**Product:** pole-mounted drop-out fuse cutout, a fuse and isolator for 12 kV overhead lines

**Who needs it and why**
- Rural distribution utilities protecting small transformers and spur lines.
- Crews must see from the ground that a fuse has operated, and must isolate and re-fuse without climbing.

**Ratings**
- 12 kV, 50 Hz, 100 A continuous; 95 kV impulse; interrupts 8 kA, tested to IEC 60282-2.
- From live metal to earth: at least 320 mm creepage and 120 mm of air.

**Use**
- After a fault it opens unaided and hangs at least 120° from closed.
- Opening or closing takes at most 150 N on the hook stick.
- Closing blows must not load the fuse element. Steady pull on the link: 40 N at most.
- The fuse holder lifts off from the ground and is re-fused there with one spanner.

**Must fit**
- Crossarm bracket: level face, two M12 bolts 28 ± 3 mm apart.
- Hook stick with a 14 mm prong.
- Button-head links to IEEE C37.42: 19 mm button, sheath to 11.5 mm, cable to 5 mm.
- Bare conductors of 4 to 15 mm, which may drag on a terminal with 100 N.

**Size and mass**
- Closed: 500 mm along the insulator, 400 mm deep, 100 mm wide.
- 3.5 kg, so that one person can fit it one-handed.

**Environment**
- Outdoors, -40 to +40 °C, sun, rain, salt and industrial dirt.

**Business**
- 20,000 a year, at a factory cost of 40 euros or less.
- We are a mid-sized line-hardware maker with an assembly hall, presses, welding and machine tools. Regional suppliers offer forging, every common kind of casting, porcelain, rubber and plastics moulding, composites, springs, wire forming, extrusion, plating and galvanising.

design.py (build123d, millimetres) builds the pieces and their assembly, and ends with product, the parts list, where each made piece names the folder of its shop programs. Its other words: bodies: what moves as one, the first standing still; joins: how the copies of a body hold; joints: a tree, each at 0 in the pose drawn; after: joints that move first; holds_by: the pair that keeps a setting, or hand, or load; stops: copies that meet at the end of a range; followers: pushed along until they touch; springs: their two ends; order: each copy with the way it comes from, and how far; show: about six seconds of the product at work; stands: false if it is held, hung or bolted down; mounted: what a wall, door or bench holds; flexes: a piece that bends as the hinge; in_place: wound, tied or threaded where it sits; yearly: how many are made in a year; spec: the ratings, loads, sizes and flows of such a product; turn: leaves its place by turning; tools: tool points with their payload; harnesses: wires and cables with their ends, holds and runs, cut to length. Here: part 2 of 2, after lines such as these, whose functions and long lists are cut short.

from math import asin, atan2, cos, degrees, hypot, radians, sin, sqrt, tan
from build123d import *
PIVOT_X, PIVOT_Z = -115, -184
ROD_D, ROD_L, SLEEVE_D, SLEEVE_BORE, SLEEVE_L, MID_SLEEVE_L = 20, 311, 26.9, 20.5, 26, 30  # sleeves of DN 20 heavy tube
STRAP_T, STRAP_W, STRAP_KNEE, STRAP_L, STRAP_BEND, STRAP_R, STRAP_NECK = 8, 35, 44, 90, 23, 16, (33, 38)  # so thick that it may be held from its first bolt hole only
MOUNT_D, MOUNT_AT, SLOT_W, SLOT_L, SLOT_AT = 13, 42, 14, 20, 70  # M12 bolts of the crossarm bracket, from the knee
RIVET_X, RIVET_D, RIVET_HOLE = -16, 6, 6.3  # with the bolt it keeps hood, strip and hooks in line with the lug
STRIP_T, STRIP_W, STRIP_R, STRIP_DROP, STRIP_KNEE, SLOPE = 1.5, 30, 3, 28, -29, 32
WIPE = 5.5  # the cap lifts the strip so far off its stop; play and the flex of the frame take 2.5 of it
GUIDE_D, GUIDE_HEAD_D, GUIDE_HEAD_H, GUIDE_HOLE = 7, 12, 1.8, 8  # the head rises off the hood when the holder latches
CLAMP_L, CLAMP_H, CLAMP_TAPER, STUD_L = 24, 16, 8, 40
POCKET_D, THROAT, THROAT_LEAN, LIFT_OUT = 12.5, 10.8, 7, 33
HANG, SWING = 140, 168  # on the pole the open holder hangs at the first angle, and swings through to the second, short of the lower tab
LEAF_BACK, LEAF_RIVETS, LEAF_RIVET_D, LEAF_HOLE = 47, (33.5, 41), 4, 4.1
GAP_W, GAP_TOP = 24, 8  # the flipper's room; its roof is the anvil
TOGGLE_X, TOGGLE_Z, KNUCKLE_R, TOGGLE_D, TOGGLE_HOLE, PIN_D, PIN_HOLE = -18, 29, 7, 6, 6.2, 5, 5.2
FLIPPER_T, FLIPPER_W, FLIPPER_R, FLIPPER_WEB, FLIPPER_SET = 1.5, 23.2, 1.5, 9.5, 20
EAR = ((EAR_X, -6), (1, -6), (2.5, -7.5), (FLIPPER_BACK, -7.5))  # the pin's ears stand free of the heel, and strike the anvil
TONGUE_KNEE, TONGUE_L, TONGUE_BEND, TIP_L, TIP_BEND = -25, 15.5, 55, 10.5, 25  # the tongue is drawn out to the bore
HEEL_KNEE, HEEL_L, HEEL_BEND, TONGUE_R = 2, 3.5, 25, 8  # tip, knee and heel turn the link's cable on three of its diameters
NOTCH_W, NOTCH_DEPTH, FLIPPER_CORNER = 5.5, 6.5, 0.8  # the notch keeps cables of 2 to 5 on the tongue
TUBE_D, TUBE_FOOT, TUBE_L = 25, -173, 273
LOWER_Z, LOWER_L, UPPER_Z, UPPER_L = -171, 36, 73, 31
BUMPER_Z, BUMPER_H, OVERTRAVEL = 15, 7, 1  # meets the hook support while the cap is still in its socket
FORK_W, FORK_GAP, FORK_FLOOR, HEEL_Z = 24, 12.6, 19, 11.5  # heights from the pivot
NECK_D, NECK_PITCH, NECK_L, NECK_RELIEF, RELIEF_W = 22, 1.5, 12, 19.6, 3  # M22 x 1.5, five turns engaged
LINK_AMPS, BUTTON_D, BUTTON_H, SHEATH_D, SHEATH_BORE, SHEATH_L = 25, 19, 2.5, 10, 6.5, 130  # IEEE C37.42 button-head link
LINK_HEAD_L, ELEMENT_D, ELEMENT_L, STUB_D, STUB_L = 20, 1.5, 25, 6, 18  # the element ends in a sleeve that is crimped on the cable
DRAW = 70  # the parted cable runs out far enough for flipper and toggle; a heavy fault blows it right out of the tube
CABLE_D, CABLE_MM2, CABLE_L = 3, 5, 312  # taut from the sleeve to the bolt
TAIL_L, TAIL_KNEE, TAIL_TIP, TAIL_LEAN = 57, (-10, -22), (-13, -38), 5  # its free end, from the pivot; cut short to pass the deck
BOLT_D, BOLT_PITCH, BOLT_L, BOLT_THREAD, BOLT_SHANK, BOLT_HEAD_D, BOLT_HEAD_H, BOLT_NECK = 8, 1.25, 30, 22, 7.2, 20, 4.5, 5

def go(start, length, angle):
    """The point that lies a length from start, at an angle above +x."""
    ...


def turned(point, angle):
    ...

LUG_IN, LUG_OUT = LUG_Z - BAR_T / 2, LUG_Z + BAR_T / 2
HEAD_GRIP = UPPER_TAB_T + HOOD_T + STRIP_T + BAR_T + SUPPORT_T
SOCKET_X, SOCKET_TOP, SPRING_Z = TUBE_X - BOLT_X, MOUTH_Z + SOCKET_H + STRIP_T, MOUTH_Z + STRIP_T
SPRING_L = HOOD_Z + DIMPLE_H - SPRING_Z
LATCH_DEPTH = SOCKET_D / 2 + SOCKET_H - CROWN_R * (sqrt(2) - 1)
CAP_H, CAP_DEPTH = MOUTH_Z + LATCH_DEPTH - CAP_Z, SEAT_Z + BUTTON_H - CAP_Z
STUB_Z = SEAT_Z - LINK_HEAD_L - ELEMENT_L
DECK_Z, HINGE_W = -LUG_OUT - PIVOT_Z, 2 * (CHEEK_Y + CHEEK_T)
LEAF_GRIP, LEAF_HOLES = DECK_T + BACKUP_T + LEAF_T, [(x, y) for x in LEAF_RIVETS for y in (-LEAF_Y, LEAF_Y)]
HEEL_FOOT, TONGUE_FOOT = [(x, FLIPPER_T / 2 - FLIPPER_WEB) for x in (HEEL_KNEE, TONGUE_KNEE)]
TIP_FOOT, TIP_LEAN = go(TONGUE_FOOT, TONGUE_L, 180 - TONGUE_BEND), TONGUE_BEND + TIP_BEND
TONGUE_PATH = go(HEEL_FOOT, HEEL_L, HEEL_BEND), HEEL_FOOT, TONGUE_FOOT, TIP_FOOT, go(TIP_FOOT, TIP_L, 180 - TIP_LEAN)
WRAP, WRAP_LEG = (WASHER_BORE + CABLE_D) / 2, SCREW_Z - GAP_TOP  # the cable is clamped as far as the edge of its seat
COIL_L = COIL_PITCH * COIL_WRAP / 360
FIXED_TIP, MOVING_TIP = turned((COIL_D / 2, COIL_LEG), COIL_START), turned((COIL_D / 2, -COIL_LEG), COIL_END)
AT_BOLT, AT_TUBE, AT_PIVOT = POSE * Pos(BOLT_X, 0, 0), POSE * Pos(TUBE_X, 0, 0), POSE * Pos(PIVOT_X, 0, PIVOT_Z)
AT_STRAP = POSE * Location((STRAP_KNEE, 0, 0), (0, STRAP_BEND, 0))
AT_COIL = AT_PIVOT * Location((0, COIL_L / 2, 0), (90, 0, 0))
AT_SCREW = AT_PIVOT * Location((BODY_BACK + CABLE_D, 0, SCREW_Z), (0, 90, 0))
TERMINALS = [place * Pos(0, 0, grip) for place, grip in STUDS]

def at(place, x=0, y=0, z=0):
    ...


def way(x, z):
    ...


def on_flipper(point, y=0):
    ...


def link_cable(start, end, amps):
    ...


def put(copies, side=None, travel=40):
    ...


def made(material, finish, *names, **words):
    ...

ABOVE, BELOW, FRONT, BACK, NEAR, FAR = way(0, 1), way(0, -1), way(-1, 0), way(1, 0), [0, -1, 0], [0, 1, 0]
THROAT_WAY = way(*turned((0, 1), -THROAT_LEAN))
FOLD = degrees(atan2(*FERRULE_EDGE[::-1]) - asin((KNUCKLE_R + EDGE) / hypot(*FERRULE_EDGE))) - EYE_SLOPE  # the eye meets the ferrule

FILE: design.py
STRIKER = EAR[-1][0] - FLIPPER_CORNER, EAR[-1][1] + FLIPPER_CORNER
FLIP = degrees(asin((GAP_TOP - FLIPPER_CORNER) / hypot(*STRIKER)) - atan2(*STRIKER[::-1])) - FLIPPER_SET  # the flipper's ears strike the anvil
HOME = -degrees(OVERTRAVEL / (UPPER_Z + BUMPER_Z + BUMPER_H / 2 - PIVOT_Z))  # the bumper meets the hook support
SAG = degrees(WIPE / (SOCKET_X - STRIP_KNEE - GUIDE_HEAD_D / 2))  # the guide pin's head lands on the hood
LIFT = degrees(LATCH_DEPTH / (STRIP_KNEE - SOCKET_X))  # the cap passes under the socket's rim

# The only wire is the link's own cable. It runs down the bore, through the flipper's notch, along its back, and clockwise round the bolt.
CABLE_FINISH = "#3a3634 paint"
CABLE_OFF = (FLIPPER_T + CABLE_D) / 2
IN_NOTCH = go(go(TIP_FOOT, TIP_L - NOTCH_DEPTH, 180 - TIP_LEAN), CABLE_OFF, -90 - TIP_LEAN)
ON_KNEE, ON_HEEL = go(TONGUE_FOOT, CABLE_OFF, -90 - TONGUE_BEND / 2), go(TONGUE_PATH[0], CABLE_OFF, HEEL_BEND - 90)
LINK_CABLE = {
    "name": "Link cable", "after": "Fuse link-1",
    "ends": {"link": {"on": "Link sleeve-1", "by": "lead", "at": at(AT_TUBE, z=STUB_Z - STUB_L), "out": BELOW},
             "bolt": {"on": "Trunnion-1", "drawn": "Link cable loop-1", "by": "screw", "at": at(AT_SCREW, WRAP_LEG, -WRAP, -CABLE_D / 2), "out": BELOW,
                      "after": "Link cable loop-1", "fitted_in_place": True}},
    "runs": [["link", CABLE_L, on_flipper(IN_NOTCH), on_flipper(ON_KNEE, -WRAP / 2), on_flipper(ON_HEEL, -WRAP), "bolt"]],
    "cables": [link_cable("link", "bolt", LINK_AMPS)]}
LINK_TAIL = {  # the same cable behind the bolt, where it carries no current; the flipper pushes it aside
    "name": "Link tail", "after": "Link cable loop-1",
    "ends": {"bolt": {"on": "Link cable loop-1", "by": "lead", "at": at(AT_SCREW, WRAP_LEG, WRAP, -CABLE_D / 2), "out": BELOW},
             "tip": {"by": "open", "body": "flipper", "at": at(AT_PIVOT, TAIL_TIP[0], WRAP, TAIL_TIP[1]), "out": way(*turned((0, 1), TAIL_LEAN))}},
    "runs": [["bolt", TAIL_L, on_flipper(ON_HEEL, WRAP), at(AT_PIVOT, TAIL_KNEE[0], WRAP, TAIL_KNEE[1]), "tip"]],
    "cables": [link_cable("bolt", "tip", 0)]}

LINK = {"bought": f"button-head expulsion fuse link, IEEE C37.42 type K, 12 kV {LINK_AMPS} A", "material": "copper", "finish": "tin"}
STAINLESS = {"material": "stainless steel 304", "finish": "stainless steel"}
FITTINGS = ("Upper lug-1", "Sleeve-1"), ("Lug-1", "Sleeve-2"), ("Mounting strap-1", "Middle sleeve-1")

product = {
    "name": "Drop-out fuse cutout, 12 kV 100 A",
    "yearly": 20000,
    "pieces": {
        **made("pultruded GRP", "#d9d6a8 plastic", "Core rod"),
        **made("mild steel S235", "zinc steel", "Sleeve", "Middle sleeve", set=True),
        **made("mild steel S235", "zinc steel", "Upper tab"),
        **made("structural steel S355", "zinc steel", "Lug", "Upper lug", "Mounting strap", "Hook support", "Hooks"),
        **made("silicone HTV", "#48464c rubber", "Housing"),
        **made("beryllium copper", "silver", "Contact leaf"),
        **made("copper CuCr1Zr", "silver", "Contact strip"),  # behind its socket it is tinned
        **made("stainless steel 304", "stainless steel", "Hood", "Flipper"),
        **made("stainless steel 304", "stainless steel", "Guide pin", set=True),
        **made("stainless spring steel 301", "stainless steel", "Contact spring", "Backup spring", "Flipper spring"),
        **made("brass C260", "tin", "Lower tab"),
        **made("bronze CuAl10", "tin", "Terminal clamp"),
        **made("bronze CuAl10", "bronze", "Hinge", "Trunnion", "Lower ferrule"),  # the deck is tinned, cams and cable seat are silvered
        **made("filament-wound GRP", "#a0a3ab paint", "Fuse tube"),
        **made("insulation winding", "#8a4a3a plastic", "Liner"),  # vulcanised fibre
        "Upper ferrule": {"folder": "upper_ferrule", "material": "bronze CuAl10", "finish": "bronze", "threads": [
            {"male": True, "d": NECK_D, "pitch": NECK_PITCH, "from": [0, 0, UPPER_L + NECK_L], "to": [0, 0, UPPER_L + RELIEF_W]}]},
        "Cap": {"folder": "cap", "material": "brass C360", "finish": "silver", "threads": [
            {"male": False, "d": NECK_D, "pitch": NECK_PITCH, "from": [0, 0, 0], "to": [0, 0, CAP_DEPTH - RELIEF_W]}]},
        # The holder takes links up to its own 100 A; one of 25 A is fitted. The loop is the end of its cable, and no piece of its own
        "Fuse link": {**LINK, "grams": 16}, "Link sleeve": {**LINK, "grams": 4},  # one unit, which parts at its element
        "Link cable loop": {"bought": "the fuse link's stranded copper cable, where it is clamped", "material": "copper", "finish": CABLE_FINISH, "grams": 1},
        **{name: {"bought": f"carriage bolt M8 x {length}, DIN 603, stainless A2-70", **STAINLESS, "grams": grams,  # all tightened to 20 N m
                  "threads": [{"male": True, "d": BOLT_D, "pitch": BOLT_PITCH, "from": [0, 0, -length], "to": [0, 0, BOLT_THREAD - length]}]}
           for name, length, grams in (("Carriage bolt", BOLT_L, 16.5), ("Terminal bolt", STUD_L, 19.6))},
        "Spring washer": {"bought": "spring lock washer M8, DIN 127 B, 8.1 x 14.8 x 2, stainless", **STAINLESS, "grams": 1.6},
        "Leaf rivet": {"bought": f"RIVET {LEAF_RIVET_D}x{LEAF_GRIP:g}", "material": "copper", "finish": "tin"},
        **{name: {"bought": size, **STAINLESS} for name, size in (
            ("Nut", "ISO4032 M8"), ("Cable bolt", "ISO4017 M6x16"), ("Cable washer", "large washer ISO7093 M6, 18 x 1.6, stainless"),
            ("Cable spring washer", "spring lock washer M6, DIN 127 B, 6.1 x 11.8 x 1.6, stainless"),
            ("Flipper pin", f"RIVET {PIN_D}x{HINGE_W:g}"), ("Toggle pin", f"RIVET {TOGGLE_D}x{FORK_W}"),  # only their ends are spun over, so the shanks stay free
            ("Hood rivet", f"RIVET {RIVET_D}x{HEAD_GRIP:g}"), ("Terminal washer", "ISO7089 M8"),
            ("Flipper bush", "round spacer M5 x 20, bore 5.3, outside 10, stainless"),
            ("Ferrule pin", "grooved pin 3 x 8, round head, stainless, ISO 8746"))},
    },
    "bodies": {
        "frame": ["Mounting strap-1"],
        "trunnion": ["Trunnion-1", "Flipper pin-1", "Flipper spring-1", "Flipper bush-1",
                     "Cable bolt-1", "Cable washer-1", "Cable spring washer-1", "Link cable loop-1"],
        "flipper": ["Flipper-1"],
        "contact": ["Contact strip-1", "Guide pin-1"],  # the strip's root is bolted to the frame, and only its front moves
        "holder": ["Fuse tube-1", "Liner-1", "Lower ferrule-1", "Upper ferrule-1", "Toggle pin-1", "Fuse link-1", "Cap-1",
                   "Ferrule pin-1", "Ferrule pin-2", "Ferrule pin-3"],
        "stub": ["Link sleeve-1"],
    },
    "joins": [
        # MIG fillets on both faces of each bar, before galvanising; their beads are not drawn
        *[[bar, tube, "weld"] for bar, tube in FITTINGS], ["Hooks-1", "Hook support-1", "weld"],
        *[[tube, "Core rod-1", "crimp"] for _, tube in FITTINGS],
        *[["Housing-1", insert, "overmould"] for insert in sum(FITTINGS, ("Core rod-1",))],
        ["Guide pin-1", "Contact strip-1", "stake"],
        *[[copy, "Fuse tube-1", "glue"] for copy in ("Liner-1", "Lower ferrule-1", "Upper ferrule-1")],
        ["Ferrule pin-1", "Lower ferrule-1", "press"], ["Ferrule pin-2", "Upper ferrule-1", "press"], ["Ferrule pin-3", "Upper ferrule-1", "press"],
    ],
    "joints": [
        {"name": "swing", "type": "hinge", "on": "frame", "moves": "trunnion", "at": at(AT_PIVOT), "axis": NEAR, "range": [HOME, SWING],
         "holds_by": ["Contact strip-1", "Cap-1"]},
        # The element holds the cable's sleeve at 0. Once it has melted, the arc's gas and the flipper drive the sleeve down the sheath
        {"name": "draw", "type": "slide", "on": "holder", "moves": "stub", "at": at(AT_TUBE, z=STUB_Z), "axis": BELOW, "range": [0, DRAW], "holds_by": "load"},
        # Until then the taut cable holds the flipper at 0 against its spring
        {"name": "flip", "type": "hinge", "on": "trunnion", "moves": "flipper", "at": at(AT_PIVOT), "axis": NEAR, "range": [0, FLIP], "after": {"draw": DRAW}},
        # The flipper's horns hold the toggle at 0. Freed, it folds under the contact spring and its weight while the swing begins;
        {"name": "toggle", "type": "hinge", "on": "trunnion", "moves": "holder", "at": at(AT_PIVOT, TOGGLE_X, 0, TOGGLE_Z), "axis": FAR,
         "range": [0, FOLD], "after": {"draw": DRAW, "flip": FLIP, "swing": HANG}, "holds_by": "load"},
        # The strip bends all along its slope, not at one line
        {"name": "latch", "type": "hinge", "on": "frame", "moves": "contact", "at": at(AT_BOLT, STRIP_KNEE, 0, LUG_OUT + STRIP_T / 2), "axis": FAR,
         "range": [SAG, LIFT], "flexes": "Contact strip-1"},
    ],
    "followers": [{"joint": "latch", "between": ["Contact strip-1", "Cap-1"], "toward": -1}],
    "stops": [
        {"joint": "swing", "at": HOME, "between": ["Upper ferrule-1", "Hook support-1"]},
        {"joint": "swing", "at": SWING, "between": ["Trunnion-1", "Hinge-1"]},
        {"joint": "latch", "at": SAG, "between": ["Guide pin-1", "Hood-1"]},
        {"joint": "flip", "at": 0, "between": ["Flipper-1", "Lower ferrule-1"]},
        {"joint": "flip", "at": FLIP, "between": ["Flipper-1", "Trunnion-1"]},
        *[{"joint": "toggle", "at": end, "between": ["Lower ferrule-1", "Trunnion-1"]} for end in (0, FOLD)],
    ],
    "springs": [
        {"copy": "Contact spring-1", "from": ["frame", at(AT_TUBE, z=SPRING_Z + SPRING_L)], "to": ["contact", at(AT_TUBE, z=SPRING_Z)]},
        {"copy": "Flipper spring-1", "from": ["trunnion", at(AT_COIL, *FIXED_TIP)], "to": ["flipper", at(AT_COIL, *MOVING_TIP, COIL_L)]},
    ],
    "harnesses": [LINK_CABLE, LINK_TAIL],  # the line and load conductors are the installer's, and go into the terminal clamps
    "order": [
        {"group": "upper fitting", "steps": [put("Sleeve-1"), put("Upper lug-1", FRONT)]},
        {"group": "lower fitting", "steps": [put("Sleeve-2"), put("Lug-1", FRONT)]},
        put("Mounting strap-1"), put("Middle sleeve-1", FRONT), put("Core rod-1", ABOVE, ROD_L),
        put("@upper fitting", ABOVE), put("@lower fitting", BELOW), {"put": ["Housing-1"], "in_place": "poured"},
        {"group": "hinge", "steps": [put("Hinge-1"), put("Backup spring-1, Backup spring-2", BELOW, 60),
                                     put("Contact leaf-1, Contact leaf-2", ABOVE, 60),
                                     put("Leaf rivet-1, Leaf rivet-2, Leaf rivet-3, Leaf rivet-4", ABOVE)]},
        put("@hinge", BELOW), put("Lower tab-1", BELOW), {"put": ["Carriage bolt-2"], "path": [way(0, -32), [0, -60, 0]]},
        put("Spring washer-2", ABOVE, 20), put("Nut-2", ABOVE, 20),
        {"group": "hooks", "steps": [put("Hook support-1"), put("Hooks-1", BELOW, 60)]}, put("@hooks", FRONT, 60),
        {"group": "fuse holder", "steps": [
            put("Liner-1"), put("Fuse tube-1", ABOVE, TUBE_L), put("Lower ferrule-1", BELOW), put("Upper ferrule-1", ABOVE),
            put("Ferrule pin-1", FRONT), put("Ferrule pin-2, Ferrule pin-3", BACK), put("Trunnion-1", BACK), put("Toggle pin-1", NEAR),
            put("Flipper spring-1, Flipper bush-1", BELOW), put("Flipper-1", BELOW), put("Flipper pin-1", NEAR, 80),
            put("Cable washer-1", BACK), put("Cable spring washer-1", BACK), put("Cable bolt-1", BACK),  # left loose until the cable is wound round it
            put("Fuse link-1, Link sleeve-1", ABOVE, 150), put("Cap-1", ABOVE), {"put": ["Link cable loop-1"], "in_place": "wound"}]},
        {"group": "hood", "steps": [put("Contact strip-1"), put("Contact spring-1", ABOVE), put("Hood-1", ABOVE, 100), put("Guide pin-1", ABOVE)]},
        put("@hood", ABOVE, 60), put("Upper tab-1", ABOVE, 70), put("Carriage bolt-1", ABOVE, 100), put("Hood rivet-1", ABOVE),
        put("Spring washer-1", BELOW, 20), put("Nut-1", BELOW, 20),
        put("Terminal bolt-1, Terminal bolt-2", FRONT, 42), put("Terminal clamp-1, Terminal clamp-2", BACK),
        put("Terminal washer-1, Terminal washer-2", BACK), put("Spring washer-3, Spring washer-4", BACK), put("Nut-3, Nut-4", BACK),
        {"put": ["@fuse holder"], "path": [way(*turned((0, LIFT_OUT), -THROAT_LEAN)), way(-60, 30)], "turn": {"at": at(AT_PIVOT), "axis": NEAR, "angle": HANG}},
    ],
    "show": [
        {"move": {"draw": DRAW, "flip": FLIP}, "seconds": 0.6},  # the link melts
        {"move": {"swing": 30, "toggle": 32}, "seconds": 0.8},  # the toggle folds and the cap leaves its socket
        {"move": {"swing": SWING, "toggle": 0}, "seconds": 1.5},  # the holder drops out
        {"move": {"draw": 0, "flip": 0}, "seconds": 1},  # a new link is drawn tight; for this the holder is lifted out
        {"move": {"swing": 0}, "seconds": 2},  # closed with the hook stick
    ],
    "stands": False,
    "mounted": ["Mounting strap-1"],  # earthed through its bolts; the metal at both ends is live and bare, out of reach on the pole
    "spec": {"volts": 12000, "amps": 100, "hz": 50, "ka": 8, "bil_kv": 95, "watts_lost": 6, "grams": 3160,
             "mates": [["Mounting strap-1", "lug M12", at(AT_STRAP, MOUNT_AT, 0, STRAP_T / 2), way(*turned((0, 1), -STRAP_BEND))],
                       ["Terminal bolt-1", "stud M8", at(TERMINALS[0]), BACK], ["Terminal bolt-2", "stud M8", at(TERMINALS[1]), BACK]],
             "swap": {"pull": THROAT_WAY, "grip": "Trunnion-1", "release": "swing", "live": True, "tools": True},  # at HANG, by its eye, with the hook stick
             "loads": [{"joint": "swing", "newtons": 130}]},  # the greatest pull at the ring
}
